Subject: Corded robotic cleaner for pool floors

Hello,

We make pumps and filters for private pools. Our dealers want an affordable robotic floor cleaner that an owner drops in, leaves alone and lifts out. Please design one for 20,000 a year. It may cost us 90 euros to build, without the shore supply and floating cable, which we already sell.

The floors are flat, up to 10 x 5 m and 2 m deep, and should be clean within three hours. The water is chlorinated, and the cleaner will dry in the sun. It must pick up leaves, sand and dust down to 0.2 mm, hold 2 litres of dirt, and keep it in while the water drains. It must land the right way up, and be emptied without tools.

Our isolated supply gives 24 V; the cleaner is rated at 90 W. At 12.5 A the supply holds for 5 s, then shuts down. The floating cable is 12 m long and ends in a swivel. The cleaner carries 1.2 m of our cord: polyurethane jacket, 8.5 mm across, two cores of 1 mm², with a sealed plug 25 mm across.

It must meet IP68 at 2 m and IEC 60335-1, including a 100 N pull on the cord. No finger may reach anything driven, even when the cleaner is open for emptying. Owners will lift it full of water by one handle: allow 120 N. Dry, it may weigh 6.5 kg. In any position it must stay within 480 x 420 x 300 mm, our carton.

We mould plastics and rubber, work sheet, tube and bar, machine metal, and assemble electronics. Castings, extrusions, springs, motors and surface treatments come from regular suppliers.

Regards

# The design

**What the pool asks for**

The floor is 50 m² and the time three hours, so the cleaner can cross the same place many times and needs no map. The hard cases are elsewhere: 20 kPa of water on every seal at 2 m, 100 N on the cord, and 120 N on one handle. That lift is about 5.5 kg of cleaner, 1.5 kg of wet dirt and 5 kg of water still inside.

**One motor that pumps and drives**

The usual layout has a suction pump and two geared wheel motors. At perhaps 12 euros for each sealed gearmotor, the pair would take a quarter of the 90 euros, and add two more shaft seals. I let the pump's own jet push the cleaner, on four free wheels.

A single upright pump would need a valve to turn its jet round. It would also be tall: 159 mm from shaft end to far cap, on a filter 74 mm up, with a 48 mm jet passage above, reaches 281 mm. That leaves 19 mm for the shell and the cord's outlet. So the shaft lies along the direction of travel, 145 mm up, with a propeller at each end. Both push water the same way. One drives its jet out through an opened lid; the other sucks its own lid shut. Reversing the motor reverses the cleaner.

Each end is the other turned half round, so nozzle, collar, duct, cap and propeller need one mould design each. That also serves the cost.

**Flow, thrust and torque**

At 2,800 rpm a pitch of 58 mm gives 2.7 m/s. With a quarter lost to slip, 2.0 m/s over the 1,818 mm² between hub and tip is 3.6 litres a second. Through a 48 mm mouth the thrust is 3.6 kg/s × 2.0 m/s = 7 N. The nozzles point 22 degrees upward, so 2.7 N of it presses the wheels down. I expect about 15 m a minute, to be tested.

Against 4 kPa that flow is 14 W. At 35 per cent efficiency the working propeller takes 41 W. The motor gives 0.22 N m at 2,800 rpm, or 64 W, which leaves 23 W for the idle propeller and the seals. It draws 3.75 A, or 90 W at 24 V. The controller limits the start to 6.25 A, about 0.38 N m.

**Turning without a steering motor**

A servo would need another seal and more wiring. Instead the rear axle swings about a yoke at its middle. A wave spring of 25 N makes the right rear wheel rub at both ends of its hub: 2 × 25 × 0.15 × 6 mm = 45 N mm, or 0.75 N at the tread. At 165 mm from the middle that turns the axle with 124 N mm. Going forward it holds the axle square against one end of its slots; in reverse it swings it 10 degrees to the other. The arc has a radius of 280 / tan 10° = 1.6 m. Backing for a random 5 to 15 s gives each run a new heading.

The slots leave 1.5 mm above and below the axle, so it also rocks over a wrinkle. Both axles are 10 mm bar in 316 stainless, which stands chlorine. With 30 N on a wheel, when the cleaner is set down full, the rear one sees 30 × 165 = 4,950 N mm at its cross hole, about 57 MPa against a yield of some 200.

**Lifting the dirt and keeping it**

Two intakes of 25 x 127 mm sit on opposite sides of the middle and together sweep 231 mm. Both are open in either direction, so water enters at 0.57 m/s. A rubber skirt beside each hangs to 6 mm above the pool floor. Hinged flaps stop dirt from falling back.

The chamber between the cross walls is about 206 x 264 x 50 mm, or 2.7 litres. Over it lies polyester gauze of 150 microns in a moulded frame. If it clogs, 6 kPa over 204 x 246 mm is 300 N, so the frame has ribs 24 mm deep and stands under the shell and pump. When the cleaner is lifted, rubber flaps open; the same gauze covers the chamber's drains.

**Keeping water and fingers out**

The motor sits in a 60 mm tube of glass-filled polypropylene, which stays stiff near a warm motor. Each cap has a 608 bearing, a twin-lip shaft seal and an O-ring squeezed by a fifth. A magnetic coupling would avoid the lip seals, but needs two magnet rotors at each end, so cost decides against it.

The board sits in a sealed box on the tube's side. A cage at each duct's inlet and vanes at its outlet leave gaps under 8 mm, against a 12 mm test finger. They stay in place when the top is off, so no interlock is needed.

**Cord and control**

The outlet is moulded onto the cord and grips 70 mm of it: 100 N over 1,870 mm² is 0.05 MPa. Its flange is trapped under the shell, so the wires carry no pull. The shell's 31 mm hole passes the 25 mm plug. The cores run straight into the board box.

Four MOSFETs reverse the motor, and a timer sets the runs. A current shunt, the only sensor, shows a jam or dry running. The 5 A fuse is meant to open before the supply's 5 s at 12.5 A are over. That is only 2.5 times its rating, so the time curve of the chosen fuse must show it.

**Lifting, opening and landing upright**

A load of 120 N on a handle of 168 mm span with fixed legs gives 120 × 168 / 8 = 2,520 N mm. The ribbed channel has a section modulus of about 130 mm³, so it sees 19 MPa in ABS. Two side latches hold the top to the base, with 60 N each: at 10 mm on a hook of 15 x 4 mm, that is 15 MPa in acetal. Pressing both frees the top, and then the filter lifts out.

Two foam floats, 146 mm up, lift with about 6 N. Two stainless bars, 37 mm up, pull down with 4.4 N under water. The pair is meant to turn the cleaner upright as it sinks.

**How it is made**

At 20,000 a year injection moulding pays for nearly every shaped piece, with draft of about 0.6 degrees or more on most drawn faces. The shell and wheel faces are ASA for the sun; the handles are painted ABS, and base, nozzles, ducts and intakes black ABS. Hinged pieces and bushes are acetal, wheels polypropylene. Tyres, outlet and gauze frames are moulded onto their partners, which saves gluing. The shell's slanted holes for the nozzle collars are drilled in a jig. The pump shaft is turned from 316 bar and ground; its seal tracks are thinner than the journals, so the bearings slip over them. Motor parts, bearings, shaft seals, O-rings, connectors, cord and screws are bought.

**Assembly and service**

The cord goes into the empty housing first, then stator, rotor, bearings and caps. Board and lid follow, and the box is pressure-tested before propellers and ducts go on. The unit is strapped into the upturned shell. The base takes intakes, ballast, yokes and axles, then filter, top, latches and wheels. A hub cap prises off to reach each wheel's screw.

**Check against the brief**

- Size: met. It is 400 x 368 x 256 mm, and about 430 x 380 at full lock, against 480 x 420 x 300.
- Mass: met by estimate, 5.5 kg against 6.5.
- Dirt volume: met, 2.7 litres less about 0.2 for the intakes.
- Leaves, sand and dust: the 150-micron gauze holds 0.2 mm; picking them up is to be tested.
- Dirt kept in while draining: to be tested.
- Emptying without tools: met.
- Fingers: met, gaps under 8 mm.
- 24 V: met at the supply.
- 90 W: not shown. Churning behind its shut lid, the idle propeller may take more than the 23 W left. Its power must be measured, and the pitch cut if the motor draws over 3.75 A. The long cable loses about 1.7 V, so the motor runs a little slower on it; thrust is to be tested there too.
- IP68 at 2 m, and the rest of IEC 60335-1: to be tested.
- Cord pull of 100 N: to be tested; the bond stress is low.
- Lift of 120 N: to be tested as a whole. Handle and latch hooks are low in stress.
- Cleaning 50 m² in three hours: to be tested. At 15 m a minute the intakes could sweep it some twelve times, but the path is random.
- Landing upright: to be tested.
- Chlorine and sun: to be tested over a season.
- 90 euros: not costed; quotes for the parts and assembly times must settle it before release. One ungeared motor, passive steering, timed control and shared end pieces serve it.

The weak spots come from my trade-offs, and stay open. The steering force is small, so grit in a slot could hold the axle; if it does, the drag spring must be stronger. The rear axle follows only about 4 mm of unevenness between its wheels. Lip seals and brushes wear, and their life has yet to be measured. Turning only in reverse winds the cable, so the cleaner depends on the swivel; the buyer has still to confirm that it takes some 15 turns an hour.

design.py (build123d, millimetres) builds the pieces and their assembly, and ends with product, the parts list, where each made piece names the folder of its shop programs. Its other words: bodies: what moves as one, the first standing still; joins: how the copies of a body hold; joints: a tree, each at 0 in the pose drawn; after: joints that move first; holds_by: the pair that keeps a setting, or hand, or load; lifted: off the floor for this move; stops: copies that meet at the end of a range; rolls: how it runs on the floor; springs: their two ends; cables: drawn only; order: each copy with the way it comes from, and how far; show: about six seconds of the product at work; comes_out: pulls right out; along: threaded on before the wire is fixed; in_place: wound, tied or threaded where it sits; limbs: a latch, tab or flap that bends as part of its piece; yearly: how many are made in a year; spec: the ratings, loads, sizes and flows of such a product; turn: leaves its place by turning; drives: what moves each axis; tools: tool points with their payload. Part 1 of 3:

FILE: design.py
"""Corded twin-jet pool floor cleaner: one reversible pump, two lidded nozzles, four free wheels."""
import functools
import math

from build123d import *


DRAFT = 0.6
PLAY = 0.2
FAR = 260  # a cut this long passes through everything

# Wheels and axles
WHEEL_R, TYRE_W = 60, 32
AXLE_X, AXLE_Z, WHEEL_Y = 140, WHEEL_R, 151
TYRE_CROWN_Z, TYRE_EDGE_R = 14, 56.5
LUGS, LUG_W, LUG_R = 20, 6, 59.3
RIM_R, RIM_WALL, RIM_Z = 54, 3, (1, 29)
DISC_Z, HUB_R, HUB_Z, SPOKES = (15.5, 18.5), 9.2, -4, 8
FACE_R, FACE_WALL, FACE_HUB_Z, FACE_RIM_Z = 53.6, 2, 26.5, 33
POCKETS, POCKET_R, POCKET_ANGLE, POCKET_DEEP, POCKET_EDGE, FACE_TURN = 6, (24, 49.5), 62, 2.4, 1.8, -15
HOOK_X, HOOK_Y, HOOK_W, HOOK_T, BARB = 20, 35, 8, 2, 0.6
HUB_CAP_R, HUB_CAP_Z, HUB_CAP_SEAT, HUB_CAP_HOLE = 14, 26.8, (23.2, 24.8), 12.5
HUB_CAP_CATCH, HUB_CAP_BARB, HUB_CAP_ARM, HUB_CAP_SLIT = 20.4, 0.4, 0.8, 14
BUSH_D, BUSH_L, BUSH_FLANGE, BUSH_BEAD = 12, 5.5, (17, 1.5), 0.3
AXLE_D, JOURNAL_D, JOURNAL_Y, AXLE_THREAD, AXLE_TAP = 10, 8, (143.9, 171.8), 5, 13
THRUST_WASHER = (8.4, 16, 1.6)  # ISO 7089 M8, between the axle's shoulder and the wheel

# Steering. The base hangs on a yoke at the middle of the rear axle, which swings about Z and rocks about X, so that a wheel can rise by 4 before the axle meets a slot.
# A wave spring of 25 N makes the right rear wheel drag with 0.75 N. That swings the axle with 120 N mm, against 7 of friction at the yoke and 30 for each newton on a slot:
# square for a straight run forward, to full lock for a turn in reverse
STEER, SLOT_PLAY, DRAG_SPRING = 10, 1.5, (8.4, 15, 0.8)
YOKE_W, YOKE_GAP, YOKE_FLOOR, YOKE_PIN, YOKE_HOLE = 12, 10.3, (-9, -5.7), (4, 18), 4.2
PIVOT_D, PIVOT_BOSS, PIVOT_PLAY = 8, 8, 0.3

# Shell
WALL = 2.8
DECK_Z, DECK_R, DECK_DROP = 184, 730, 20
SIDE_Y, SIDE_TOP, SIDE_DRAFT = 153, 191, 1
SHOULDER_X, SHOULDER = 170, ((100, 173.5, 139.5), (160, 193.5, 132.5))  # y, height in the middle, height at the ends
END_AXIS = 146  # each end is an arc about an upright axis this far beyond the middle
END_OUTSIDE = ((197.5, 60), (197.2, 84.3), (197.2, 84.3), (190.6, 110), (187.6, 140), (191, 200))
END_INSIDE = ((195.8, 60), (195.5, 84.3), (194.3, 84.3), (187.8, 110), (184.8, 140), (184.1, 200))
BROW_X, BROW_CORNER, BROW_EDGE, BROW_RISE = 193, 153.5, 1.6, 8  # the brow is a thin lip on an even wall
SEAM_SIDE, SEAM_END, SEAM_BEND = 110, 81, ((118, 110), (143, 102), (163, 81))
ARCH = ((71, 110), (110, 126), (158, 135))
WELL_Y = (134.5, 136.9)
HOOD_X, HOOD_PROUD, HOOD_R, HOOD_Z = 61, 16, 52, 106
CONE_R, CONE_TOP, OUTLET_HOLE = (32, 17.5), 196, 15.5
TILT, RECESS_TOP, RECESS_LIP, RECESS_Y, RECESS_DRAFT = 22, (101, 176), (183, 135.5), 57.5, 8
CONE_BLEND, SHOULDER_BLEND, HOOD_BLEND, RIDGE_R, RECESS_LIP_R = 16, 40, 20, 1.5, 2
TONGUE_X, TONGUE_Z, TONGUE_LEAD, WINDOW_X, WINDOW_Z = 16, 88, 5, 9, (97, 103)

# Handles and cable outlet
HANDLE_X, HANDLE_Y, HANDLE_Z, HANDLE_LEAN = 100, 84, 169.5, 12
HANDLE_H, HANDLE_W, HANDLE_T, HANDLE_CROWN, HANDLE_WALL = 48, 21, 11.5, 13, 2.4
HANDLE_CORNER = (24, 15)
HANDLE_SCREW_Y, HANDLE_HOLE = 83, 4.5
SOCKET = (29, 18)
OUTLET_TOP, OUTLET_BELL, OUTLET_R, OUTLET_FLANGE_R = 256, 217, 8, 19
# The cable floats: 2 x 1 mm2 in a foamed polyurethane jacket weigh 52 g a metre and displace 57
CABLE_D, CORE_D, FERRULE, FERRULE_Z = 8.5, 2, (10, 6), 211
SLEEVE_R, SLEEVE_Z, OUTLET_KEY = (6.3, 7.7), (186, 196.5), (16.5, 2.2, 2.5)

# Nozzles, measured along their axis from the back wall of the recess
NOZZLE_Z = 151
COLLAR_R, COLLAR_H, COLLAR_SCREW_Y, KNOB_Z, KNOB_SEAT = (30.15, 34.5), 10, 33.1, 5.7, 38
KNOB_THREAD, KNOB_L, KNOB_DIMPLE = 4, 10, (4.4, 1.5)
NOZZLE_R, NOZZLE_L, NOZZLE_BORE, MOUTH_R = 30, 24, (26.4, 24), 25.8
LID_R, LID_T, LID_OPEN = 28, 2.4, 80
LID_HINGE, LID_KNUCKLE, LID_LUG_Y = (-32.5, 22.5), 2.8, (6.5, 10)
LID_PIN, LID_STOP_X, LID_STOP_Z, LID_TAIL = (2, 20), -30, (15, 19.3), 6
BAYONET, BAYONET_Z, BAYONET_TURN = (31.6, 8), (0.5, 3), 20  # how far the lug reaches, and its width

# Pump unit, along X about the shaft, and floats
PUMP_Z = 145
STATOR_R, STATOR_X, CAN_WALL, ROTOR_R, KEY_W = 27, 42, 3, 18, 4
REGISTER_R, REGISTER_L = 25, 3.5  # at each end of the can, for the nose of its end cap
HOUSING_R, HOUSING_X, HOUSING_END_R, SPIGOT_R = 30, 48, 31.8, 27.2
O_RING, O_GROOVE = (54, 2.5), (29.2, 3.5)  # O-ring 54 x 2.5, squeezed by a fifth
CAP_FLANGE, CAP_SCREW_R, CAP_SCREW_ANGLE, CAP_BOSS_X = 3, 33.5, 38, 37.8
BEARING, BEARING_X, SEAL_X, CAP_END = (8, 22, 7), 45, 53.5, 61  # 608 bearing, and a shaft seal of the same sizes
BEARING_SEAT, BEARING_JOURNAL, SEAL_PRESS = 22.01, 8.005, 0.25  # H7 and k5 for the bearing
TRACK_D, TRACK_X = 7.92, (51.5, 52.5)  # the seal's track is 8 h11 to DIN 3760, hard-chromed, and thinner than the journal, so that the bearing slips over it
ARMATURE_SLIP, ARMATURE_PRESS, ARMATURE_LAND = 0.03, 0.02, (-30, -24)  # the armature grips on one short land: 4 kN press it on, and it holds 20 N m
WAVE_SPRING, STATOR_PLAY = (15.8, 21.7, 1), 0.15  # a spring behind each outer ring takes up the scatter of the mouldings
SHAFT_D, PROP_SEAT_D, PROP_FLAT, SHAFT_THREAD, SHAFT_X = 10, 6, 2.2, 4, 98
PROP_BACKING = (6.4, 12, 1.6)  # ISO 7089 M6
# At 2800 rpm a propeller moves about 13 m3 an hour against 4 kPa, for 7 N of thrust
PROP_X, PROP_L, PROP_R, PROP_HUB_R, PROP_PITCH, BLADES, BLADE_ARC = 76, 14, 25, 6.8, 58, 3, 64
DUCT_X, DUCT_R, DUCT_WALL, DUCT_BELL_R, STRUT_Y, STRUT_T = 74, 26.2, 2.3, 31.4, 37, 2.7
DUCT_GAP, DUCT_FOOT, GUARD_VANES, GUARD_PITCH, GUARD_DEEP = 0.5, 3.5, 5, 8.8, 6
CAGE_BARS, CAGE_BAR_W, CAGE_R, CAGE_RING, STRUT_W = 20, 1.9, 31.7, (1.6, 3), 9
BOX_X, BOX_Z, BOX_Y, BOX_WALL, BOX_CORNER = 22, (-40, 34), 44, 2.5, 6
BOX_SCREW_X, BOX_SCREW_Z, BOX_EAR = 26, (-22, 16), 6
BOX_SEAL, BOX_GROOVE, BOX_LID_T, BOX_LID_H = (1.6, 2.5), 2, 2.5, 19
BOARD, BOARD_CORNER, BOARD_Y, BOARD_HOLE, BOARD_HOLE_D = (36, 62, 1.6), 3, 33.5, (13.5, 26.5), 3.2
PLUG_PITCH, PLUG_HOLE, PLUG_H, SOCKET_Y, SUPPLY_WAYS, MOTOR_WAYS = 3.96, 1.7, 16.5, 24, 2, 3  # JST VH
TAB, TAB_GRIP, TAB_PITCH, TERMINAL, TERMINAL_Y = (4.8, 0.8, 6), 0.05, 7, (14, 6.4), (20.6, 32.5)  # push-on tabs to DIN 46244, and their plug
ENTRY_R, ENTRY_TOP, ENTRY_SEAT, ENTRY_RING, ENTRY_GROOVE = 10.6, 58, 43, (12.5, 2), (7.9, 3)  # O-ring 12.5 x 2, squeezed by a fifth
CLAMP_X, CLAMP_W, CLAMP_T, CLAMP_Y, CLAMP_Z, CLAMP_EAR = 33.7, 7.4, 3, 38.2, 153, 3
PAD, PAD_ROOM = (6, 60, 2), 1.4  # sponge, squeezed by 30%
FLOAT, FLOAT_Y, FLOAT_TOP, FLOAT_POST_X, FLOAT_POST_Z = (146, 58, 42), 98, 167, 45, 153

# Base
BASE_WALL, BASE_Y, FLOOR_Z, LIP = 3.5, 136, 20, (1.65, 3)
BASE_END = ((197.3, 120), (196.7, 70), (187, 42), (168, 20))
CHEEK_Y, CHEEK_FOOT, CHEEK_EDGE, LATCH_BAY = 154.4, 13, ((38, 13), (46, 62), (69, 110)), 18
LATCH_SILL = 29
BAY_X, BAY_Y, BAY_RIB_Y, FILTER_Z, SPRUE_R = 106, 116, (35, 88), 74, 2.2
TOWER, TOWER_Z, BAY_DRAIN = (23, 26), AXLE_Z + YOKE_FLOOR[0] - PIVOT_PLAY, (40, 12)
BALLAST, BALLAST_X, BALLAST_Z, BALLAST_HOLE, BALLAST_HOLE_Y = (20, 200, 8), 118, 33, 4, 70
INTAKE, INTAKE_AT, INTAKE_Z, INTAKE_WALL, INTAKE_SCREW_Y = (25, 127), (50, -52), (-11, 15), 2.5, 71
FLAP_HINGE, FLAP_KNUCKLE, FLAP_TAIL, FLAP_OPEN, FLAP_PIN, FLAP_LUG_Y, FLAP_PLAY = (19, 18), 3, 7, 70, (2, 12), (66, 69.5), 0.5
SQUEEGEE_X, SQUEEGEE_L, SQUEEGEE_GAP, SQUEEGEE_PEG_D, SQUEEGEE_PEGS, GROOVE = 22, 134, 6, 2.6, (38, 4), (3, 5)
DRAIN_AT, CLEAN_DRAIN_X, DRAIN, DRAIN_PEG, DRAIN_PEG_D, DRAIN_OPEN = (62, 74), 155, (52, 46, 1.5), (-20, 13), 4, 20
GRILLE_X, GRILLE_SLOT, GRILLE_SLOTS, PEG_TAIL = 6, (36, 4), (6.5, 5), 10
SCREEN, SCREEN_WINDOW, SCREEN_SCREW_Y, SCREEN_BOSS, SCREEN_MESH = (42, 48, 2.6), (31, 37), 28, 11, (38, 44, 0.3)
FILTER_T, FILTER_H, MESH, MESH_CORNER, WINDOWS, WINDOW_PITCH, GRIP_X = 2.6, 8, (204, 246, 0.3), 4, (4, 5), (49.5, 48.5), 127
FILTER_RIB, FILTER_RIM, FILTER_FLANGE, FLANGE_Z = (2, 24), (7, 9), 3.4, (1.8, 3.8)  # rim and flange are measured in from the tub's wall
SEAL_WALL, SEAL_FIN, SEAL_GRIP = 1.2, 0.8, 0.1  # the fin is this much wider than the tub
HOLD_X, HOLD_Y, HOLD_Z, HOLD_PLAY = WINDOWS[0] * WINDOW_PITCH[0] / 2, 119, 114, 0.3

# Side latches, about their pins
LATCH_Y, LATCH_Z, LATCH_OPEN, LATCH_W, LATCH_FACE, LATCH_ENDS = 140.5, 62, 10, 35, (4.5, 7.5), (-30, 41)
HOOK_TIP, HOOK_RAKE, HOOK_HALF, STOP_HALF, STOP_Z = -7.9, 13, 7.5, 9.5, 20
LATCH_PIN, LATCH_RIB, SPRING_Z, SPRING_SEAT = (4, 45), 3, -18, 1.2
SPRING_D, SPRING_WIRE, SPRING_FREE, SPRING_COILS = 8, 0.7, 16, 4

# Thread-forming screws for plastics: diameter, pilot hole, clearance hole
SMALL, MEDIUM = (2.9, 2.3, 3.3), (3.5, 2.8, 3.9)
BOSS_R = 3.6

UP = (Align.CENTER, Align.CENTER, Align.MIN)
DOWN = (Align.CENTER, Align.CENTER, Align.MAX)
BOTH = (1, -1)


def sin(angle):
    return math.sin(math.radians(angle))


def cos(angle):
    return math.cos(math.radians(angle))


def lean(depth, angle=DRAFT):
    """How far a face at that angle runs out over the depth."""
    return depth * math.tan(math.radians(angle))


def corners(x, y):
    return [(i * x, j * y) for i in BOTH for j in BOTH]


def mirrored(points):
    """A closed outline from its right half."""
    return [*points, *[(-u, v) for u, v in reversed(points) if u]]


def facing(x, y, z, way):
    """A place whose z axis points that way: "+X", "-Y" and so on."""
    turn = {"+X": (0, 90, 0), "-X": (0, -90, 0), "+Y": (-90, 0, 0), "-Y": (90, 0, 0), "+Z": (0, 0, 0), "-Z": (180, 0, 0)}[way]
    return Pos(x, y, z) * Rot(*turn)


def pilot(size, depth):
    """The drafted hole that a screw forms its thread in, from its mouth along +Z."""
    mouth = size[1] / 2 + lean(6, 0.55)
    return Solid.make_cone(mouth, mouth - lean(depth, 0.55), depth)


def deck_z(x, y):
    r = DECK_R - DECK_DROP * (abs(y) / SIDE_Y) ** 3
    return DECK_Z - DECK_R + math.sqrt(r * r - x * x)


def back_wall_x(z):
    return RECESS_TOP[0] + lean(RECESS_TOP[1] - z, TILT)


def base_y(z):
    return BASE_Y - lean(SEAM_SIDE - z)


def lip_y(z):
    return BASE_Y - BASE_WALL + LIP[0] + lean(SEAM_SIDE - z)


ENDS = [Location(), Rot(0, 0, 180)]
NOZZLE_AT = Pos(back_wall_x(NOZZLE_Z), 0, NOZZLE_Z) * Rot(0, 90 - TILT, 0)
HANDLE_AT = Pos(HANDLE_X, 0, HANDLE_Z) * Rot(0, HANDLE_LEAN, 0)
CAP_SCREWS = corners(CAP_SCREW_R * sin(CAP_SCREW_ANGLE), CAP_SCREW_R * cos(CAP_SCREW_ANGLE))
BOX_SCREWS = [(i * BOX_SCREW_X, z) for i in BOTH for z in BOX_SCREW_Z]
BOX_MID = sum(BOX_Z) / 2
FLOOR_TOP = FLOOR_Z + BASE_WALL
SPRING_L = LATCH_Y + LATCH_FACE[0] - base_y(LATCH_Z + SPRING_Z) + SPRING_SEAT


# ---------------------------------------------------------------- shell

def lens(outline):
    """What lies inside both end walls. The outline (x, z) rises: points, and pairs of points for arcs."""
    steps = [[(-END_AXIS - x, z) for x, z in (step if isinstance(step, list) else [step])] for step in outline]
    with BuildPart() as body:
        for end, mode in zip(ENDS, (Mode.ADD, Mode.INTERSECT)):
            plane = Plane(end * Pos(-END_AXIS, 0, 0) * Plane.XZ.location)
            with BuildSketch(plane):
                with BuildLine():
                    for last, step in zip(steps, steps[1:]):
                        if len(step) == 2:
                            ThreePointArc(last[-1], *step)
                        elif step[0] != last[-1]:
                            Line(last[-1], step[0])
                    Polyline(steps[-1][-1], (0, steps[-1][-1][1]), (0, steps[0][0][1]), steps[0][0])
                make_face()
            revolve(axis=Axis(plane.origin, (0, 0, 1)), mode=mode)
    return body.part


@functools.cache
def shell_ends(inset):
    share = inset / WALL
    p = [(a + share * (b - a), z) for (a, z), (b, _) in zip(END_OUTSIDE, END_INSIDE)]
    return lens([*p[:3], p[3:5], p[5]])


def brow_edge(y):
    """The top edge of an end: its x and z."""
    sag = BROW_X - BROW_CORNER
    r = (SIDE_Y ** 2 + sag ** 2) / (2 * sag)
    x = BROW_X - r + math.sqrt(r * r - y * y)
    return x, deck_z(x, y)


def under_brow(edge, rise):
    """The air in front of the +X end, below the brow."""
    start = BAY_X + 30
    line = [(y, brow_edge(y)[1] - edge - lean(brow_edge(y)[0] - start, rise)) for y in range(-160, 161, 20)]
    with BuildPart() as air:
        with BuildSketch(Plane.YZ.offset(start)):
            with BuildLine():
                Spline(*line)
                Polyline(line[-1], (line[-1][0], 0), (line[0][0], 0), line[0])
            make_face()
        extrude(amount=FAR / 2, dir=(cos(rise), 0, sin(rise)))
    return air.part


def ends_with_brows():
    line = [(brow_edge(y)[0], y) for y in (-158, 0, 158)]
    with BuildPart() as plan:
        with BuildSketch(Plane.XY.offset(SEAM_SIDE)):
            with BuildLine():
                front, back = ThreePointArc(*line), ThreePointArc(*[(-x, y) for x, y in line])
                Line(front @ 0, back @ 0)
                Line(front @ 1, back @ 1)
            make_face()
        extrude(amount=SIDE_TOP - SEAM_SIDE + 12)
        with Locations(*ENDS):
            add(under_brow(BROW_EDGE, BROW_RISE), mode=Mode.SUBTRACT)
        add(shell_ends(0))
    return plan.part


@functools.cache
def recess(inset):
    """The nozzle recess at the +X end: its floor lies along the jet, its back wall square to it."""
    deep = (RECESS_LIP[0] - RECESS_TOP[0]) * sin(TILT) + (RECESS_TOP[1] - RECESS_LIP[1]) * cos(TILT)
    with BuildPart() as pocket:
        with BuildSketch(Plane.XZ):
            with Locations(Pos(*RECESS_TOP) * Rot(0, 0, TILT) * Pos(-inset, -deep - inset)):
                RectangleRounded(180, 110, 1.5 + inset, align=(Align.MIN, Align.MIN))
        extrude(amount=FAR, both=True)
        with BuildSketch(Plane.YZ):
            Polygon(*mirrored([(RECESS_Y + inset + lean(z - RECESS_TOP[1], RECESS_DRAFT), z) for z in (90, 290)]), align=None)
        extrude(amount=2 * FAR, mode=Mode.INTERSECT)
    return pocket.part


def hood(inset):
    """The swelling over the latch on the +Y side."""
    skin = SIDE_Y + lean(SIDE_TOP - SEAM_SIDE, SIDE_DRAFT)
    axis_y = skin + HOOD_PROUD - HOOD_R
    arc_r = (HOOD_X ** 2 + HOOD_PROUD ** 2) / (2 * HOOD_PROUD) - inset
    reach = HOOD_X + 12
    tip = HOOD_R - inset - arc_r + math.sqrt(arc_r ** 2 - reach ** 2)
    with BuildPart() as swelling:
        with BuildSketch(Plane((0, axis_y, HOOD_Z))):
            with BuildLine():
                ThreePointArc((-reach, -tip), (0, inset - HOOD_R), (reach, -tip))
                Polyline((reach, -tip), (reach, 0), (-reach, 0), (-reach, -tip))
            make_face()
        revolve(axis=Axis((0, axis_y, HOOD_Z), (1, 0, 0)))
        split(bisect_by=Plane.XZ.offset(8 - SIDE_Y), keep=Keep.BOTTOM)
    return swelling.part


def handle_sockets(inset):
    """The two pockets that the handle at the +X end stands in."""
    with BuildPart() as pockets:
        for side in BOTH:
            for z in (-10, 16):
                more = inset + lean(z, 2)
                with BuildSketch(Plane((HANDLE_X + 0.5, side * HANDLE_Y, HANDLE_Z + z))):
                    RectangleRounded(SOCKET[0] + 2 * more, SOCKET[1] + 2 * more, 2.5 + inset)
            loft(ruled=True)
        split(bisect_by=Plane(HANDLE_AT).offset(-inset))
    return pockets.part


def edges_near(body, *places):
    """The edge nearest to each place, and to its twin half a turn on."""
    return [min(body.edges(), key=lambda edge: edge.distance_to((k * x, k * y, z))) for x, y, z in places for k in BOTH]


@functools.cache
def shell_body(inset):
    """The shell as a solid, that far inside its skin."""
    hub, half = DECK_Z - DECK_R, 22
    with BuildPart() as body:
        # Deck: a crowned section swung about a crosswise axis
        crown = [(y, deck_z(0, y) - hub - inset) for y in range(-165, 166, 30)]
        with BuildSketch(Plane((0, 0, hub), x_dir=(0, 1, 0), z_dir=(cos(half), 0, sin(half)))):
            with BuildLine():
                Spline(*crown)
                Polyline(crown[-1], (crown[-1][0], 50 - hub), (crown[0][0], 50 - hub), crown[0])
            make_face()
        revolve(axis=Axis((0, 0, hub), (0, 1, 0)), revolution_arc=2 * half)
        # Raised shoulders
        for side in BOTH:
            for y, top, low in SHOULDER:
                with BuildSketch(Plane.XZ.offset(side * y)):
                    with BuildLine():
                        arc = ThreePointArc((-SHOULDER_X, low - 1.2 * inset), (0, top - 1.05 * inset), (SHOULDER_X, low - 1.2 * inset))
                        Polyline(arc @ 1, (SHOULDER_X, 100), (-SHOULDER_X, 100), arc @ 0)
                    make_face()
            loft(ruled=True)
        # Sides and ends
        with BuildSketch(Plane.YZ):
            Polygon(*mirrored([(SIDE_Y - inset + lean(SIDE_TOP - z, SIDE_DRAFT), z) for z in (62, 199)]), align=None)
        extrude(amount=FAR, both=True, mode=Mode.INTERSECT)
        add(shell_ends(inset) if inset else ends_with_brows(), mode=Mode.INTERSECT)
        # Latch hoods, outlet cone, nozzle recesses and handle sockets
        with Locations(*ENDS):
            add(hood(inset))
        slope = (CONE_R[0] - CONE_R[1]) / (CONE_TOP - DECK_Z + 1)
        top_r = CONE_R[1] - inset * (math.hypot(1, slope) - slope)
        with Locations((0, 0, CONE_TOP - inset)):
            Cone(top_r + 18 * slope, top_r, 18, align=DOWN)
        with Locations(*ENDS):
            add(recess(inset), mode=Mode.SUBTRACT)
            add(handle_sockets(inset), mode=Mode.SUBTRACT)
        # Blends at the feet of cone, shoulders and hoods; rounds on the ridges and on the lips of the recesses
        fillet(edges_near(body, (0, CONE_R[0], DECK_Z))[0], CONE_BLEND + inset)
        fillet(edges_near(body, (0, SHOULDER[0][0], SHOULDER[0][1])), SHOULDER_BLEND + inset)
        if not inset:
            fillet(edges_near(body, (0, SIDE_Y, HOOD_Z + HOOD_R)), HOOD_BLEND)
            fillet(edges_near(body, (BROW_X, 0, RECESS_LIP[1])), RECESS_LIP_R)
            fillet(edges_near(body, (0, SIDE_Y, SIDE_TOP)), RIDGE_R)
    return body.part


def below_seam(lift, tongue=True, play=0.0):
    """All that lies under the seam between shell and base, with the seam raised by lift, and with play round the shell's tongues."""
    bend = [(x + lift * k / 3, z + lift) for k, (x, z) in enumerate(SEAM_BEND)]
    with BuildPart() as below:
        with BuildSketch(Plane.XZ):
            with BuildLine():
                ThreePointArc(*bend)
                Polyline(bend[2], (FAR, SEAM_END + lift), (FAR, -40), (0, -40), (0, SEAM_SIDE + lift), bend[0])
            make_face()
            mirror(about=Plane.YZ)
        extrude(amount=FAR, both=True)
        if tongue:
            with BuildSketch(Plane.XZ):
                x, tip = TONGUE_X + play - lift, TONGUE_Z - play + lift
                Polygon(*mirrored([(x - TONGUE_LEAD, tip), (x, tip + TONGUE_LEAD), (x + 1, SEAM_SIDE + 5)]), align=None)
            extrude(amount=WELL_Y[1] + 0.3, both=True, mode=Mode.SUBTRACT)
    return below.part


def wheel_well(more):
    """The opening for the wheels along the +Y side: outside the inner wall, under the arches."""
    arch = [(x, z + more) for x, z in ARCH]
    with BuildPart() as well:
        with BuildSketch(Plane.XZ):
            with BuildLine():
                ThreePointArc(*arch)
                Polyline(arch[2], (FAR, arch[2][1]), (FAR, 0), (0, 0), (0, arch[0][1]), arch[0])
            make_face()
            mirror(about=Plane.YZ)
        extrude(amount=-FAR)
        with BuildSketch(Plane.YZ):
            Polygon(*[(WELL_Y[1] - more + lean(z - SEAM_SIDE), z) for z in (200, 0)], (FAR, 0), (FAR, 200), align=None)
        extrude(amount=FAR, both=True, mode=Mode.INTERSECT)
    return well.part


def jet_hole(more=0.0):
    """The opening in the back wall of the +X recess."""
    with BuildPart() as hole:
        with BuildSketch(Plane.YZ.offset(DUCT_X)):
            with Locations((0, (PUMP_Z + NOZZLE_Z) / 2)):
                Circle(NOZZLE_BORE[1] + more)
        extrude(amount=FAR / 2)
        split(bisect_by=Plane(NOZZLE_AT).offset(-WALL - 0.1))
        split(bisect_by=Plane(NOZZLE_AT).offset(0.1), keep=Keep.BOTTOM)
    return hole.part


def shell_fittings():
    """Saddles, ribs and posts under the deck for the pump unit, the floats and the filter"""
    with BuildPart() as fittings:
        with BuildSketch(Plane.XY.offset(CLAMP_Z)):
            with Locations((CLAMP_X, 0), (-CLAMP_X, 0)):
                Rectangle(1.6, 2 * CLAMP_Y)
        extrude(amount=DECK_Z - CLAMP_Z, taper=-DRAFT)
        with Locations((0, 0, PUMP_Z)):
            Cylinder(HOUSING_R, 2 * HOUSING_X, rotation=(0, 90, 0), mode=Mode.SUBTRACT)
        with BuildSketch(Plane.XY.offset(FLOAT_TOP)):
            with Locations((0, FLOAT_Y), (0, -FLOAT_Y)):
                Rectangle(2 * FLOAT_POST_X, 1.5)
        extrude(amount=DECK_Z - FLOAT_TOP, taper=-DRAFT)
        with BuildSketch(Plane.XY.offset(HOLD_Z)):
            with Locations(*corners(HOLD_X, (HOLD_Y + WELL_Y[0]) / 2)):
                Rectangle(1.4, WELL_Y[0] - HOLD_Y + 1)
        extrude(amount=DECK_Z - HOLD_Z, taper=-DRAFT)
        posts = [(x, y, CLAMP_Z) for x, y in corners(CLAMP_X, CLAMP_Y)]
        posts += [(x, y, FLOAT_POST_Z) for x, y in corners(FLOAT_POST_X, FLOAT_Y)]
        with Locations(*posts):
            Cone(BOSS_R, BOSS_R + lean(35), 35, align=UP)
        add(shell_body(WALL / 2), mode=Mode.INTERSECT)
        for x, y, z in posts:
            with Locations((x, y, z)):
                add(pilot(MEDIUM, round(deck_z(x, y) - WALL - z - 0.4, 1)), mode=Mode.SUBTRACT)
    return fittings.part


@functools.cache
def make_shell(drilled=True):
    with BuildPart() as room:
        add(shell_body(WALL))
        # The inner walls run from end to end and close the pump chamber at the sides
        with BuildSketch(Plane.YZ):
            Polygon(*[(WELL_Y[1] + lean(z - SEAM_SIDE), z) for z in (60, 200)], *[(WELL_Y[0] - lean(z - SEAM_SIDE), z) for z in (200, 60)], align=None)
            mirror(about=Plane.YZ)
        extrude(amount=FAR, both=True, mode=Mode.SUBTRACT)
    with BuildPart() as shell:
        add(shell_body(0))
        add(room.part, mode=Mode.SUBTRACT)
        add(below_seam(0), mode=Mode.SUBTRACT)
        with Locations(*ENDS):
            add(wheel_well(0), mode=Mode.SUBTRACT)
            add(jet_hole(), mode=Mode.SUBTRACT)
        add(shell_fittings())
        with Locations((0, 0, CONE_TOP)):
            Cylinder(OUTLET_HOLE, WALL + 1, align=DOWN, mode=Mode.SUBTRACT)
        with Locations(*[(x, y, HANDLE_Z + 3) for x, y in corners(HANDLE_X - lean(WALL / 2, HANDLE_LEAN), HANDLE_SCREW_Y)]):
            Cylinder(HANDLE_HOLE / 2, 9, align=DOWN, mode=Mode.SUBTRACT)
        with Locations(*[(0, side * WELL_Y[1], WINDOW_Z[0]) for side in BOTH]):
            Box(2 * WINDOW_X, 8, WINDOW_Z[1] - WINDOW_Z[0], align=UP, mode=Mode.SUBTRACT)
        if drilled:
            with Locations(*[end * NOZZLE_AT * Pos(0, side * COLLAR_SCREW_Y, 0) for end in ENDS for side in BOTH]):
                Cylinder(SMALL[2] / 2, 2 * WALL + 1, mode=Mode.SUBTRACT)
    return shell.part


# ---------------------------------------------------------------- handles, outlet, nozzles, floats

def handle_arch(leg_y, height, corner, half_width):
    """A filled arch with leaning legs and a crowned top, its sides drafted."""
    knee = (leg_y - 2, height - HANDLE_CROWN * (leg_y / (HANDLE_Y + 6)) ** 2)
    with BuildPart() as arch:
        with BuildSketch(Plane.YZ) as outline:
            with BuildLine():
                ThreePointArc(knee, (0, height), (-knee[0], knee[1]))
                Polyline((-knee[0], knee[1]), (-leg_y, -2), (leg_y, -2), knee)
            make_face()
            fillet(outline.vertices().group_by(Axis.Y)[-1], corner)
        extrude(amount=half_width + 1, both=True)
        with BuildSketch(Plane.XZ):
            Polygon(*mirrored([(half_width - lean(z, 1.5), z) for z in (-3, 60)]), align=None)
        extrude(amount=FAR, both=True, mode=Mode.INTERSECT)
    return arch.part


@functools.cache
def handle_body(inset):
    with BuildPart() as body:
        add(handle_arch(HANDLE_Y + HANDLE_T / 2 + 0.7 - inset, HANDLE_H - inset, HANDLE_CORNER[0] - inset, HANDLE_W / 2 - inset))
        fillet([e for e in body.edges() if e.center().Z > 0], 5 - inset)
    return body.part


def handle_opening(more):
    return handle_arch(HANDLE_Y - HANDLE_T / 2 + 0.3 + more, HANDLE_H - HANDLE_T + more, HANDLE_CORNER[1] + more, 3 * HANDLE_W)


@functools.cache
def make_handle():
    inner = HANDLE_W / 2 - HANDLE_WALL
    with BuildPart() as pockets:
        # Five pockets between cross ribs under the grip, and two beside each screw boss
        with BuildSketch(Plane.XY.offset(HANDLE_H - 30)):
            with GridLocations(0, 30.9, 1, 5):
                RectangleRounded(2 * inner - 0.8, 29.7, 1.5)
        extrude(amount=30, taper=DRAFT)
        with BuildSketch():
            with Locations(*corners(5.8, HANDLE_Y - 0.4)):
                RectangleRounded(4.6, HANDLE_T - 2 * HANDLE_WALL + 0.8, 1.2)
        extrude(amount=HANDLE_H, taper=DRAFT)
        with Locations((0, HANDLE_SCREW_Y), (0, -HANDLE_SCREW_Y)):
            add(pilot(MEDIUM, HANDLE_H))
        add(handle_body(HANDLE_WALL), mode=Mode.INTERSECT)
    with BuildPart() as handle:
        add(handle_body(0))
        add(handle_opening(0), mode=Mode.SUBTRACT)
        split(bisect_by=Plane.XY)
        add(pockets.part, mode=Mode.SUBTRACT)
    return handle.part


OUTLET_Z = PUMP_Z + ENTRY_SEAT
CABLE_Z = (SLEEVE_Z[0] - 2 - OUTLET_Z, OUTLET_TOP + 0.5 - OUTLET_Z)


def make_cable():
    """The end of the floating cable, with a ferrule crimped on its jacket. It is drawn only to the outlet's mouth"""
    with BuildPart() as cable:
        with Locations((0, 0, CABLE_Z[0])):
            Cylinder(CABLE_D / 2, CABLE_Z[1] - CABLE_Z[0], align=UP)
        with Locations((0, 0, FERRULE_Z - OUTLET_Z)):
            Cylinder(FERRULE[0] / 2, FERRULE[1], align=UP)
    return cable.part


def make_outlet():
    """Anchorage and bend guard, moulded onto the cable and its ferrule: 70 mm of bond take 150 N at under 0.1 MPa.
    The flange hands the pull to the shell; the sleeve inside the bell seals in the motor housing."""
    under, cone, bell, top = CONE_TOP - WALL - OUTLET_Z, CONE_TOP - OUTLET_Z, OUTLET_BELL - OUTLET_Z, OUTLET_TOP - OUTLET_Z
    neck, inside, entry = OUTLET_HOLE - PLAY, ENTRY_R + PLAY, ENTRY_TOP - ENTRY_SEAT
    (tip_r, sleeve_r), (tip, shoulder) = SLEEVE_R, [z - OUTLET_Z for z in SLEEVE_Z]
    with BuildPart() as outlet:
        with BuildSketch(Plane.XZ):
            with BuildLine():
                Polyline((neck, cone + 3), (neck, under), (neck + 1, under), (OUTLET_FLANGE_R, under - 2.5), (OUTLET_FLANGE_R, 0),
                         (inside + 0.3, 0), (inside, entry + 0.5), (sleeve_r + 1, entry + 6), (sleeve_r + 0.1, entry + 6), (sleeve_r - 0.1, shoulder),
                         (tip_r, shoulder), (tip_r, shoulder - ENTRY_GROOVE[1]), (tip_r - 0.15, tip + 1), (tip_r - 0.7, tip), (0, tip), (0, top),
                         (OUTLET_R - 0.2, top), (OUTLET_R + 0.6, top - 0.8), (OUTLET_R + 0.6, top - 3.5), (OUTLET_R - 0.2, top - 4.5),
                         (OUTLET_R - 0.2, top - 8), (OUTLET_R + 0.3, top - 8.6), (OUTLET_R + 0.3, top - 10), (OUTLET_R - 0.2, top - 10.6), (OUTLET_R, bell))
                ThreePointArc((OUTLET_R, bell), (12.4, cone + 11.5), (neck, cone + 3))
            make_face()
        revolve(axis=Axis.Z)
        # Slots for the housing's fins, which keep the cable from turning
        with BuildSketch():
            with Locations(*[(side * (inside + OUTLET_KEY[0]) / 2, 0) for side in BOTH]):
                Rectangle(OUTLET_KEY[0] - inside + 2 * PLAY, OUTLET_KEY[1] + PLAY)
        extrude(amount=OUTLET_KEY[2] + PLAY, mode=Mode.SUBTRACT)
        add(make_cable(), mode=Mode.SUBTRACT)
    return outlet.part


def bayonet_way(start, end, z0, z1):
    """Room in the collar for the nozzle's lug while it turns from one angle to the other."""
    reach = BAYONET[0] + PLAY
    half = math.degrees(math.asin((BAYONET[1] / 2 + PLAY) / NOZZLE_R))
    with BuildPart() as room:
        with BuildSketch(Plane(Rot(0, 0, start - half) * Plane.XZ.location)):
            Polygon((NOZZLE_R - 1, z0), (reach, z0), (reach + lean(z1 - z0) * (z0 > 0), z1), (NOZZLE_R - 1, z1), align=None)
        revolve(axis=Axis.Z, revolution_arc=end - start + 2 * half)
    return room.part


def bayonet_pocket():
    return bayonet_way(0, BAYONET_TURN, 0, BAYONET_Z[1] + 0.1)


def make_collar(tapped=True):
    """Holds the nozzle on the back wall, by a bayonet below and the knob above. -X is up."""
    with BuildPart() as collar:
        Cone(COLLAR_R[1], COLLAR_R[1] - lean(COLLAR_H, 1.5), COLLAR_H, align=UP)
        chamfer(collar.edges().group_by(Axis.Z)[-1], 0.8)
        with Locations((0, COLLAR_SCREW_Y), (0, -COLLAR_SCREW_Y)):
            Cone(3.3, 3.1, COLLAR_H, align=UP)
        with BuildSketch(Plane.XY):
            with Locations((4 - KNOB_SEAT, 0)):
                Rectangle(8, 8.4)
        extrude(amount=COLLAR_H, taper=DRAFT)
        with BuildSketch(Plane.XZ):
            Polygon((0, 0), (COLLAR_R[0], 0), (COLLAR_R[0] + lean(COLLAR_H), COLLAR_H - 0.6), (COLLAR_R[0] + 0.7, COLLAR_H), (0, COLLAR_H), align=None)
        revolve(axis=Axis.Z, mode=Mode.SUBTRACT)
        # The lug comes down a slot and turns into a pocket
        add(bayonet_way(BAYONET_TURN, BAYONET_TURN, BAYONET_Z[1] + 0.1, COLLAR_H), mode=Mode.SUBTRACT)
        add(bayonet_pocket(), mode=Mode.SUBTRACT)
        with Locations((0, COLLAR_SCREW_Y), (0, -COLLAR_SCREW_Y)):
            add(pilot(SMALL, COLLAR_H - 2), mode=Mode.SUBTRACT)
        with Locations(facing(-KNOB_SEAT - 1, 0, KNOB_Z, "+X")):
            Cylinder((KNOB_THREAD - (0 if tapped else 0.7)) / 2, 12, align=UP, mode=Mode.SUBTRACT)
    return collar.part


def between_lugs():
    """The drafted gap that the lid's knuckle swings in."""
    top = LID_HINGE[1] + LID_KNUCKLE
    with BuildPart() as gap:
        with BuildSketch(Plane.YZ):
            Polygon(*mirrored([(LID_LUG_Y[0] - lean(top - z), z) for z in (0, top + 3)]), align=None)
        extrude(amount=-FAR)
    return gap.part


def make_nozzle():
    """-X is up."""
    waist = COLLAR_H + 0.5
    with BuildPart() as lugs:
        with BuildSketch(Plane.XZ):
            Polygon((-NOZZLE_R + 3.6, waist + 1.5), (-NOZZLE_R - 1, waist + 1.5), (LID_HINGE[0] - LID_KNUCKLE, LID_HINGE[1] - 0.4), LID_HINGE, (LID_HINGE[0] + LID_KNUCKLE, LID_HINGE[1] - 0.4), (-NOZZLE_R + 3.6, 20), align=None)
            with Locations(LID_HINGE):
                Circle(LID_KNUCKLE)
        extrude(amount=LID_LUG_Y[1], both=True)
        add(between_lugs(), mode=Mode.SUBTRACT)
    with BuildPart() as nozzle:
        with BuildSketch(Plane.XZ):
            with BuildLine():
                Polyline((NOZZLE_R - 1.6, 19), (NOZZLE_R - 1.65, 21.3), (MOUTH_R + 0.6, 21.5), (MOUTH_R, NOZZLE_L), (NOZZLE_BORE[1], NOZZLE_L), (NOZZLE_BORE[1] + 0.1, 20),
                         (NOZZLE_BORE[0] - 0.2, waist), (NOZZLE_BORE[0], 1), (NOZZLE_BORE[0] + 0.8, 0), (NOZZLE_R - 0.6, 0), (NOZZLE_R - lean(waist), 0.5), (NOZZLE_R, waist), (NOZZLE_R + 0.8, waist))
                ThreePointArc((NOZZLE_R + 0.8, waist), (NOZZLE_R + 0.4, 14.8), (NOZZLE_R - 0.8, 18.8))
                Line((NOZZLE_R - 0.8, 18.8), (NOZZLE_R - 1.6, 19))
            make_face()
        revolve(axis=Axis.Z)
        # The bayonet's lug
        with BuildSketch(Plane.XY.offset(BAYONET_Z[0])):
            Circle(BAYONET[0])
            Circle(NOZZLE_R - 1, mode=Mode.SUBTRACT)
            Rectangle(FAR, BAYONET[1], align=(Align.MIN, Align.CENTER), mode=Mode.INTERSECT)
        extrude(amount=BAYONET_Z[1] - BAYONET_Z[0])
        # Opposite the lug the knob's tip stands in a dimple, which keeps the bayonet from turning
        with Locations(facing(KNOB_DIMPLE[1] - NOZZLE_R, 0, KNOB_Z, "-X")):
            Cylinder(KNOB_DIMPLE[0] / 2, 3, align=UP, mode=Mode.SUBTRACT)
        # A flat seat for the tail of the open lid
        with Locations((LID_STOP_X, 0, LID_STOP_Z[0])):
            Box(3, 2 * LID_LUG_Y[0], LID_STOP_Z[1] - LID_STOP_Z[0], align=(Align.MIN, Align.CENTER, Align.MIN))
        add(lugs.part)
        with Locations((LID_HINGE[0], 0, LID_HINGE[1])):
            Cylinder(LID_PIN[0] / 2, FAR, rotation=(90, 0, 0), mode=Mode.SUBTRACT)
    return nozzle.part


def lid_tail():
    """The tail on the lid's knuckle, which lies flat on the nozzle's seat when the lid is wide open"""
    face = LID_STOP_X - LID_HINGE[0]
    when_open = [(-LID_KNUCKLE + 0.2, -1), (face - 1.8, -LID_TAIL), (face, -LID_TAIL), (face, -1)]
    return [(LID_HINGE[0] + x * cos(LID_OPEN) + z * sin(LID_OPEN), LID_HINGE[1] - x * sin(LID_OPEN) + z * cos(LID_OPEN)) for x, z in when_open]


def make_nozzle_lid():
    top, skirt = NOZZLE_L + LID_T, NOZZLE_L - 2
    with BuildPart() as lid:
        with BuildSketch(Plane.XZ) as section:
            Polygon((0, NOZZLE_L), (MOUTH_R + 0.4, NOZZLE_L), (MOUTH_R + 1, skirt), (LID_R, skirt), (LID_R - 0.15, top), (0, top), align=None)
            fillet(section.vertices().group_by(Axis.Y)[-1].sort_by(Axis.X)[-1], 1.6)
        revolve(axis=Axis.Z)
        with BuildSketch(Plane.XZ):
            with Locations(LID_HINGE):
                Circle(LID_KNUCKLE)
            Polygon(LID_HINGE, (-MOUTH_R - 0.9, NOZZLE_L - 0.6), (-MOUTH_R + 1, top - 0.2), (LID_HINGE[0] - 0.8, LID_HINGE[1] + LID_KNUCKLE - 0.2), align=None)
            Polygon(*lid_tail(), align=None)
        extrude(amount=LID_LUG_Y[0] - 0.3, both=True)
        with Locations((LID_HINGE[0], 0, LID_HINGE[1])):
            Cylinder(LID_PIN[0] / 2 + 0.12, FAR, rotation=(90, 0, 0), mode=Mode.SUBTRACT)
    return lid.part


def make_float():
    """Its top, at z = 0, bears on a rib; two posts pass through it, and their washers carry it when dry"""
    seat = FLOAT_TOP - FLOAT_POST_Z
    with BuildPart() as block:
        with BuildSketch():
            RectangleRounded(FLOAT[0], FLOAT[1], 12)
        extrude(amount=-FLOAT[2], taper=2)
        fillet(block.edges().group_by(Axis.Z)[0], 5)
        with Locations((FLOAT_POST_X, 0), (-FLOAT_POST_X, 0)):
            Cone(BOSS_R + 0.8, BOSS_R + 0.5, seat, align=DOWN, mode=Mode.SUBTRACT)
        with Locations(*[(side * FLOAT_POST_X, 0, -FLOAT[2]) for side in BOTH]):
            Cone(8, 7, FLOAT[2] - seat, align=UP, mode=Mode.SUBTRACT)
    return block.part


# ---------------------------------------------------------------- pump unit

def box_section(inset, y0, y1, taper=0.0):
    """A length of the board box from y0 to y1, that far inside its rim at y0."""
    with BuildPart() as prism:
        with BuildSketch(Plane.XZ.offset(-y0)):
            with Locations((0, BOX_MID)):
                RectangleRounded(2 * (BOX_X - inset), BOX_Z[1] - BOX_Z[0] - 2 * inset, BOX_CORNER - inset)
        extrude(amount=y0 - y1, taper=taper)
    return prism.part


def housing_bore():
    """The +X half of the bore, with the seat of the O-ring."""
    step = HOUSING_X - O_GROOVE[1]
    with BuildPart() as bore:
        with BuildSketch():
            Polygon((0, 0), (0, STATOR_R + 0.1), (step, STATOR_R + 0.1 + lean(step, 0.55)), (step, O_GROOVE[0]), (HOUSING_X - 0.6, O_GROOVE[0]), (HOUSING_X, O_GROOVE[0] + 0.35), (HOUSING_X, 0), align=None)
        revolve(axis=Axis.X)
    return bore.part


def box_room():
    return box_section(BOX_WALL, BOX_Y, 1.2, DRAFT)


def entry_bore():
    """The hole for the outlet's sleeve, with the seat of its O-ring."""
    seat, step, clear = ENTRY_GROOVE[0], SLEEVE_Z[1] - ENTRY_GROOVE[1] - PUMP_Z, SLEEVE_R[0] + PLAY
    with BuildPart() as bore:
        with BuildSketch(Plane.XZ):
            Polygon((0, STATOR_R - 3), (clear - lean(step - STATOR_R), STATOR_R - 3), (clear, step), (seat, step), (seat, step + ENTRY_GROOVE[1] + 1),
                    (seat + 0.1, ENTRY_TOP - 2), (seat + 0.8, ENTRY_TOP), (0, ENTRY_TOP), align=None)
        revolve(axis=Axis.Z)
    return bore.part


@functools.cache
def make_housing():
    """A tube for the motor, with the board box on its side and the cable's entry on top."""
    with BuildPart() as housing:
        with BuildSketch():
            Polygon(*mirrored([(HOUSING_X, 0), (HOUSING_X, HOUSING_END_R), (HOUSING_X - 4.5, HOUSING_END_R), (HOUSING_X - 8, HOUSING_R)]), align=None)
        revolve(axis=Axis.X)
        add(box_section(-lean(BOX_Y), 0, BOX_Y, DRAFT))
        add(box_section(-lean(BOX_Y), 0, -1.4))
        # Bosses for the screws of the caps and the lid
        for end in BOTH:
            with BuildSketch(Plane.YZ.offset(end * CAP_BOSS_X)):
                for z, y in CAP_SCREWS:
                    with Locations((y, z)):
                        Circle(BOSS_R)
                    with Locations(Pos(y, z) * Rot(0, 0, 90 if y > 0 else -90)):
                        Polygon(*mirrored([(BOSS_R - 0.01, 0), (BOSS_R + lean(16, 1), 16)]), align=None)
            extrude(amount=end * (HOUSING_X - CAP_BOSS_X))
        with BuildSketch(Plane.XZ.offset(-BOX_Y)):
            with Locations(*[(x - math.copysign(2.8, x), z) for x, z in BOX_SCREWS]):
                SlotOverall(2 * BOSS_R + 5, 2 * BOSS_R - 0.6)
        extrude(amount=BOX_Y, taper=-DRAFT)
        # The entry stands inside the outlet's bell, and two fins carry and key its flange
        with Locations((0, 0, STATOR_R - 3)):
            Cylinder(ENTRY_R, ENTRY_TOP - STATOR_R + 3, align=UP)
            Box(2 * OUTLET_FLANGE_R, OUTLET_KEY[1], ENTRY_SEAT - STATOR_R + 3, align=UP)
        with Locations((0, 0, ENTRY_SEAT)):
            Box(2 * OUTLET_KEY[0], *OUTLET_KEY[1:], align=UP)
        add(box_room(), mode=Mode.SUBTRACT)
        # Posts for the board, tied to the sides of the box
        with BuildSketch(Plane.XZ.offset(-BOARD_Y)):
            for x, z in corners(*BOARD_HOLE):
                with Locations((x, BOX_MID + z)):
                    Circle(2.6)
                    Rectangle(BOX_X - BOARD_HOLE[0] - 1.5, 1.6, align=(Align.MIN if x > 0 else Align.MAX, Align.CENTER))
        extrude(amount=BOARD_Y, taper=-DRAFT)
        with Locations(*[facing(x, BOARD_Y, BOX_MID + z, "-Y") for x, z in corners(*BOARD_HOLE)]):
            add(pilot(SMALL, 14), mode=Mode.SUBTRACT)
        with Locations(*ENDS):
            add(housing_bore(), mode=Mode.SUBTRACT)
        add(entry_bore(), mode=Mode.SUBTRACT)
        with Locations(*[end * Pos(CAP_BOSS_X - 0.01, y, z) * Rot(0, 90, 0) for end in ENDS for z, y in CAP_SCREWS]):
            Cylinder(MEDIUM[1] / 2, FAR / 10, align=UP, mode=Mode.SUBTRACT)
        for x, z in BOX_SCREWS:
            with Locations(Pos(x, BOX_Y, z) * Rot(90, 0, 0)):
                add(pilot(MEDIUM, box_screw_depth(z)), mode=Mode.SUBTRACT)
    return housing.part


def box_screw_depth(z):
    """Each boss is cored down to the tube."""
    return round(BOX_Y - math.sqrt(HOUSING_R ** 2 - (abs(z) - 1.4) ** 2))


def make_end_cap(stock=0.0):
    """Carries a bearing on the dry side and a lip seal on the wet side; stock is left in the bearing's seat for boring."""
    face, seat, nose = HOUSING_X + CAP_FLANGE, BEARING_SEAT / 2, REGISTER_R - 0.18
    web, shoulder, seal = BEARING_X + BEARING[2], STATOR_X + STATOR_PLAY, (BEARING[1] - SEAL_PRESS) / 2
    with BuildPart() as cap:
        with BuildSketch():
            with BuildLine():
                Polyline((face, STATOR_R), (face, HOUSING_END_R), (HOUSING_X, HOUSING_END_R), (HOUSING_X, SPIGOT_R), (shoulder + 0.8, SPIGOT_R), (shoulder, SPIGOT_R - 0.4),
                         (shoulder, nose), (STATOR_X - 2.6, nose), (STATOR_X - 3, nose - 0.3), (STATOR_X - 3, nose - 1.4), (face - 0.5, nose - 1.6), (CAP_END - 3.6, seat + 3.6), (CAP_END - 3.6, seat + 2.7),
                         (BEARING_X, seat + 2.5), (BEARING_X, seat + 0.4), (BEARING_X + 0.4 + stock, seat - stock), (web, seat - stock), (web, seat - 2.5), (SEAL_X, seat - 2.5), (SEAL_X, seal),
                         (CAP_END - 0.5, seal), (CAP_END, seat + 0.4), (CAP_END, seat + 2.4))
                RadiusArc((CAP_END, seat + 2.4), (face, STATOR_R), -40)
            make_face()
        revolve(axis=Axis.X)
        with BuildSketch(Plane.YZ.offset(HOUSING_X)):
            with Locations(*[(y, z) for z, y in CAP_SCREWS]):
                Circle(BOSS_R + 0.3)
            with Locations((STRUT_Y - 3, 0), (3 - STRUT_Y, 0)):
                SlotOverall(2 * BOSS_R + 6.6, 2 * BOSS_R + 0.6)
        extrude(amount=CAP_FLANGE)
        with Locations(*[Pos(HOUSING_X, side * STRUT_Y, 0) * Rot(0, -90, 0) for side in BOTH]):
            Cone(BOSS_R, BOSS_R - lean(8, 1), 8, align=UP)
        # Key for the stator
        with Locations((shoulder - 1.4, 0, -STATOR_R + 1.4)):
            Box(2.8, KEY_W - 0.3, 2)
        with Locations(*[Pos(face, y, z) * Rot(0, 90, 0) for z, y in CAP_SCREWS]):
            Cylinder(MEDIUM[2] / 2, CAP_FLANGE, align=DOWN, mode=Mode.SUBTRACT)
        with Locations(*[Pos(face, side * STRUT_Y, 0) * Rot(0, 90, 0) for side in BOTH]):
            Cylinder(MEDIUM[1] / 2, 12, align=DOWN, mode=Mode.SUBTRACT)
    return cap.part


def make_box_seal():
    """Of 50 Shore A; it lies in the groove of the box lid, and is squeezed by a fifth with 1.6 N a millimetre."""
    edge, over = (BOX_WALL - BOX_SEAL[0]) / 2, (BOX_SEAL[1] - BOX_GROOVE) / 2
    with BuildPart() as seal:
        add(box_section(edge, BOX_Y - over, BOX_Y + BOX_GROOVE + over))
        add(box_section(edge + BOX_SEAL[0], 0, FAR), mode=Mode.SUBTRACT)
    return seal.part


def make_box_lid():
    """A deep cover over the board and its plugs: its walls keep the seal's groove flat within 0.03 between the screws."""
    flange, top, inner = BOX_Y + BOX_GROOVE + BOX_LID_T, BOX_Y + BOX_LID_H, BOX_WALL + 1.6
    with BuildPart() as lid:
        add(box_section(-1.3, BOX_Y, flange, 1))
        add(box_section(inner - BOX_LID_T, BOX_Y, top, 1))
        fillet(lid.edges().group_by(Axis.Y)[-1], BOX_LID_T)
        with BuildSketch(Plane.XZ.offset(-BOX_Y)):
            with Locations(*[(x - math.copysign(2.5, x), z) for x, z in BOX_SCREWS]):
                SlotOverall(2 * BOSS_R + 5, 2 * BOSS_R)
        extrude(amount=-BOX_EAR, taper=1)
        add(box_section(0.05, BOX_Y, BOX_Y + BOX_GROOVE) - box_section(BOX_WALL - 0.05, 0, FAR), mode=Mode.SUBTRACT)
        # Pilot rim
        add(box_section(BOX_WALL + 0.2, BOX_Y, BOX_Y - 2.5, 5))
        add(box_section(inner - lean(3, 1), BOX_Y - 3, top - BOX_LID_T, 1), mode=Mode.SUBTRACT)
        with Locations(*[facing(x, BOX_Y, z, "+Y") for x, z in BOX_SCREWS]):
            Cylinder(MEDIUM[2] / 2, BOX_EAR, align=UP, mode=Mode.SUBTRACT)
    return lid.part

def make_board():
    with BuildPart() as board:
        with BuildSketch():
            RectangleRounded(BOARD[0], BOARD[1], BOARD_CORNER)
            with Locations(*corners(*BOARD_HOLE)):
                Circle(BOARD_HOLE_D / 2, mode=Mode.SUBTRACT)
            for ways, y in ((SUPPLY_WAYS, SOCKET_Y), (MOTOR_WAYS, -SOCKET_Y)):
                with Locations((0, y)), GridLocations(PLUG_PITCH, 0, ways, 1):
                    Circle(PLUG_HOLE / 2, mode=Mode.SUBTRACT)
        extrude(amount=BOARD[2])
    return board.part


SHAFT_STEP, SHAFT_SHOULDER, SHAFT_NECK, SHAFT_RELIEF = BEARING_X - WAVE_SPRING[2], PROP_X - PROP_BACKING[2], PROP_X + PROP_L - 0.4, 1.6
SHAFT_PROFILE = [(SHAFT_X, 1.4), (SHAFT_X - 0.6, SHAFT_THREAD / 2), (SHAFT_NECK + SHAFT_RELIEF, SHAFT_THREAD / 2), (SHAFT_NECK + SHAFT_RELIEF, 1.5), (SHAFT_NECK, 1.5),
                 (SHAFT_NECK, PROP_SEAT_D / 2 - 0.4), (SHAFT_NECK - 0.4, PROP_SEAT_D / 2 - 0.02), (SHAFT_SHOULDER, PROP_SEAT_D / 2 - 0.02),
                 (SHAFT_SHOULDER, TRACK_D / 2 - 0.25), (SHAFT_SHOULDER - 1, TRACK_D / 2), (TRACK_X[1], TRACK_D / 2), (TRACK_X[0], BEARING_JOURNAL / 2),
                 (SHAFT_STEP, BEARING_JOURNAL / 2), (SHAFT_STEP, SHAFT_D / 2 - 0.2), (SHAFT_STEP - 0.6, (SHAFT_D - ARMATURE_SLIP) / 2)]


def make_shaft():
    with BuildPart() as shaft:
        with BuildSketch():
            Polygon(*mirrored([(SHAFT_X, 0), *SHAFT_PROFILE]), align=None)
        revolve(axis=Axis.X)
        with Locations(facing(ARMATURE_LAND[0], 0, 0, "+X")):
            Cylinder((SHAFT_D + ARMATURE_PRESS) / 2, ARMATURE_LAND[1] - ARMATURE_LAND[0], align=UP)
        with Locations(*[(end * (PROP_X + 1 + PROP_L / 2), 0, PROP_FLAT) for end in BOTH]):
            Box(PROP_L, PROP_SEAT_D, 2, align=UP, mode=Mode.SUBTRACT)
    return shaft.part


def helical(outline):
    """The outline wound along the hub at the propeller's pitch; it lies as given halfway up."""
    with BuildPart() as screw:
        for k in range(-6, 7):
            rise = k * PROP_L / 11
            with BuildSketch(Plane(Pos(0, 0, PROP_L / 2 + rise) * Rot(0, 0, 360 * rise / PROP_PITCH))):
                Polygon(*outline, align=None)
        loft()
    return screw.part


@functools.cache
def make_propeller():
    with BuildPart() as blade:
        with BuildSketch() as plan:
            Circle(PROP_R)
            Polygon((0, 0), *[(2 * PROP_R, side * lean(2 * PROP_R, BLADE_ARC / 2)) for side in (-1, 1)], align=None, mode=Mode.INTERSECT)
            fillet(plan.vertices().filter_by(lambda v: abs(v.Y) > 1), 7)
            Circle(PROP_HUB_R - 1, mode=Mode.SUBTRACT)
        extrude(amount=PROP_L)
        add(helical([(PROP_HUB_R - 2, -1.1), (PROP_R + 1, -2.9), (PROP_R + 1, 2.9), (PROP_HUB_R - 2, 1.1)]), mode=Mode.INTERSECT)
    with BuildPart() as propeller:
        with BuildSketch(Plane.XZ):
            end_r = PROP_HUB_R - lean(PROP_L / 2, 1)
            Polygon((0, 0), (end_r, 0), (PROP_HUB_R, PROP_L / 2), (end_r, PROP_L), (0, PROP_L), align=None)
        revolve(axis=Axis.Z)
        with PolarLocations(0, BLADES):
            add(blade.part)
        Cylinder(PROP_SEAT_D / 2 + 0.25, 1.4, align=UP, mode=Mode.SUBTRACT)
        with BuildSketch(Plane.XY.offset(PROP_L)):
            Circle(PROP_SEAT_D / 2 + 0.01)
            with Locations((-PROP_FLAT - 0.03, 0)):
                Rectangle(PROP_SEAT_D, PROP_SEAT_D, align=(Align.MAX, Align.CENTER), mode=Mode.SUBTRACT)
        extrude(amount=-PROP_L, taper=-0.55, mode=Mode.SUBTRACT)
    return propeller.part


DUCT_END = Pos(0, 0, -PUMP_Z) * NOZZLE_AT * Pos(0, 0, -WALL - DUCT_GAP)
CAGE_X = HOUSING_X + CAP_FLANGE + DUCT_FOOT


def duct_cage():
    """Bars from the duct's bell back to a ring over the end cap, with gaps of 7; the two at the sides are wide, and serve as struts."""
    root = DUCT_X + 1
    with BuildPart() as cage:
        for k in range(CAGE_BARS):
            with BuildSketch(Plane.YZ.offset(CAGE_X)):
                with Locations(Rot(0, 0, 360 * k / CAGE_BARS) * Pos(CAGE_R - 1, 0)):
                    Rectangle(4 * STRUT_T, CAGE_BAR_W if k % (CAGE_BARS // 2) else STRUT_W)
            extrude(amount=root - CAGE_X, taper=-DRAFT)
        with BuildSketch():
            Polygon((CAGE_X, CAGE_R), (DUCT_X, DUCT_BELL_R), (root, DUCT_BELL_R - 0.5), (root, DUCT_BELL_R - STRUT_T), (CAGE_X, CAGE_R - STRUT_T), align=None)
        revolve(axis=Axis.X, mode=Mode.INTERSECT)
        with BuildSketch():
            ring_end = CAGE_X + CAGE_RING[1]
            Polygon((CAGE_X, CAGE_R), (CAGE_X, CAGE_R + CAGE_RING[0]), (ring_end, CAGE_R + CAGE_RING[0] - 0.1),
                    (ring_end, CAGE_R - (CAGE_R - DUCT_BELL_R) * CAGE_RING[1] / (DUCT_X - CAGE_X)), align=None)
        revolve(axis=Axis.X)
    return cage.part


def make_duct():
    """Shrouds a propeller and leads its jet to the nozzle; two feet centre it on the end cap. A cage at its inlet, and vanes with gaps of 7.5 at its outlet, keep fingers out."""
    far = DUCT_X + 56
    with BuildPart() as guard:
        with BuildSketch(Plane.YZ.offset(PROP_X + PROP_L)):
            with GridLocations(GUARD_PITCH, 0, GUARD_VANES, 1):
                Rectangle(1.3, 2 * DUCT_R + 4)
        extrude(amount=far - PROP_X - PROP_L, taper=-DRAFT)
        Cylinder(DUCT_R + 0.8, 2 * FAR, rotation=(0, 90, 0), mode=Mode.INTERSECT)
        split(bisect_by=Plane(DUCT_END).offset(-GUARD_DEEP))
    with BuildPart() as duct:
        with BuildSketch():
            with BuildLine():
                Polyline((DUCT_X + 3.6, DUCT_R + 0.05), (far, DUCT_R - lean(48)), (far, DUCT_R + DUCT_WALL - lean(48)), (DUCT_X + 4.4, DUCT_R + DUCT_WALL + 0.05),
                         (DUCT_X + 2.6, DUCT_BELL_R - 1), (DUCT_X + 2.2, DUCT_BELL_R), (DUCT_X, DUCT_BELL_R), (DUCT_X, DUCT_R + 3.8))
                RadiusArc((DUCT_X, DUCT_R + 3.8), (DUCT_X + 3.6, DUCT_R + 0.05), -4)
            make_face()
        revolve(axis=Axis.X)
        add(guard.part)
        split(bisect_by=Plane(DUCT_END), keep=Keep.BOTTOM)
        add(duct_cage())
        for side in BOTH:
            with BuildSketch(Plane.YZ.offset(CAGE_X)):
                with Locations((side * STRUT_Y, 0)):
                    Circle(STRUT_W / 2)
                    Rectangle(STRUT_Y - CAGE_R + STRUT_T, STRUT_W, align=(Align.MAX if side > 0 else Align.MIN, Align.CENTER))
                    Circle(MEDIUM[2] / 2, mode=Mode.SUBTRACT)
            extrude(amount=-DUCT_FOOT, taper=DRAFT)
    return duct.part


def clamp_outline(radius):
    """The room inside a strap of that radius: a half round with legs that open upward."""
    with BuildSketch(Plane.YZ) as outline:
        Circle(radius)
        Polygon(*mirrored([(radius * cos(1), -radius * sin(1)), (radius * cos(1) + lean(40, 1), 40 - radius * sin(1))]), align=None)
    return outline.sketch


def clamp_width():
    top = CLAMP_Z - PUMP_Z
    with BuildPart() as slab:
        with BuildSketch(Plane.XZ):
            Polygon(*mirrored([(CLAMP_W / 2 - lean(top - z), z) for z in (-40, top)]), align=None)
        extrude(amount=CLAMP_Y + 5, both=True)
    return slab.part
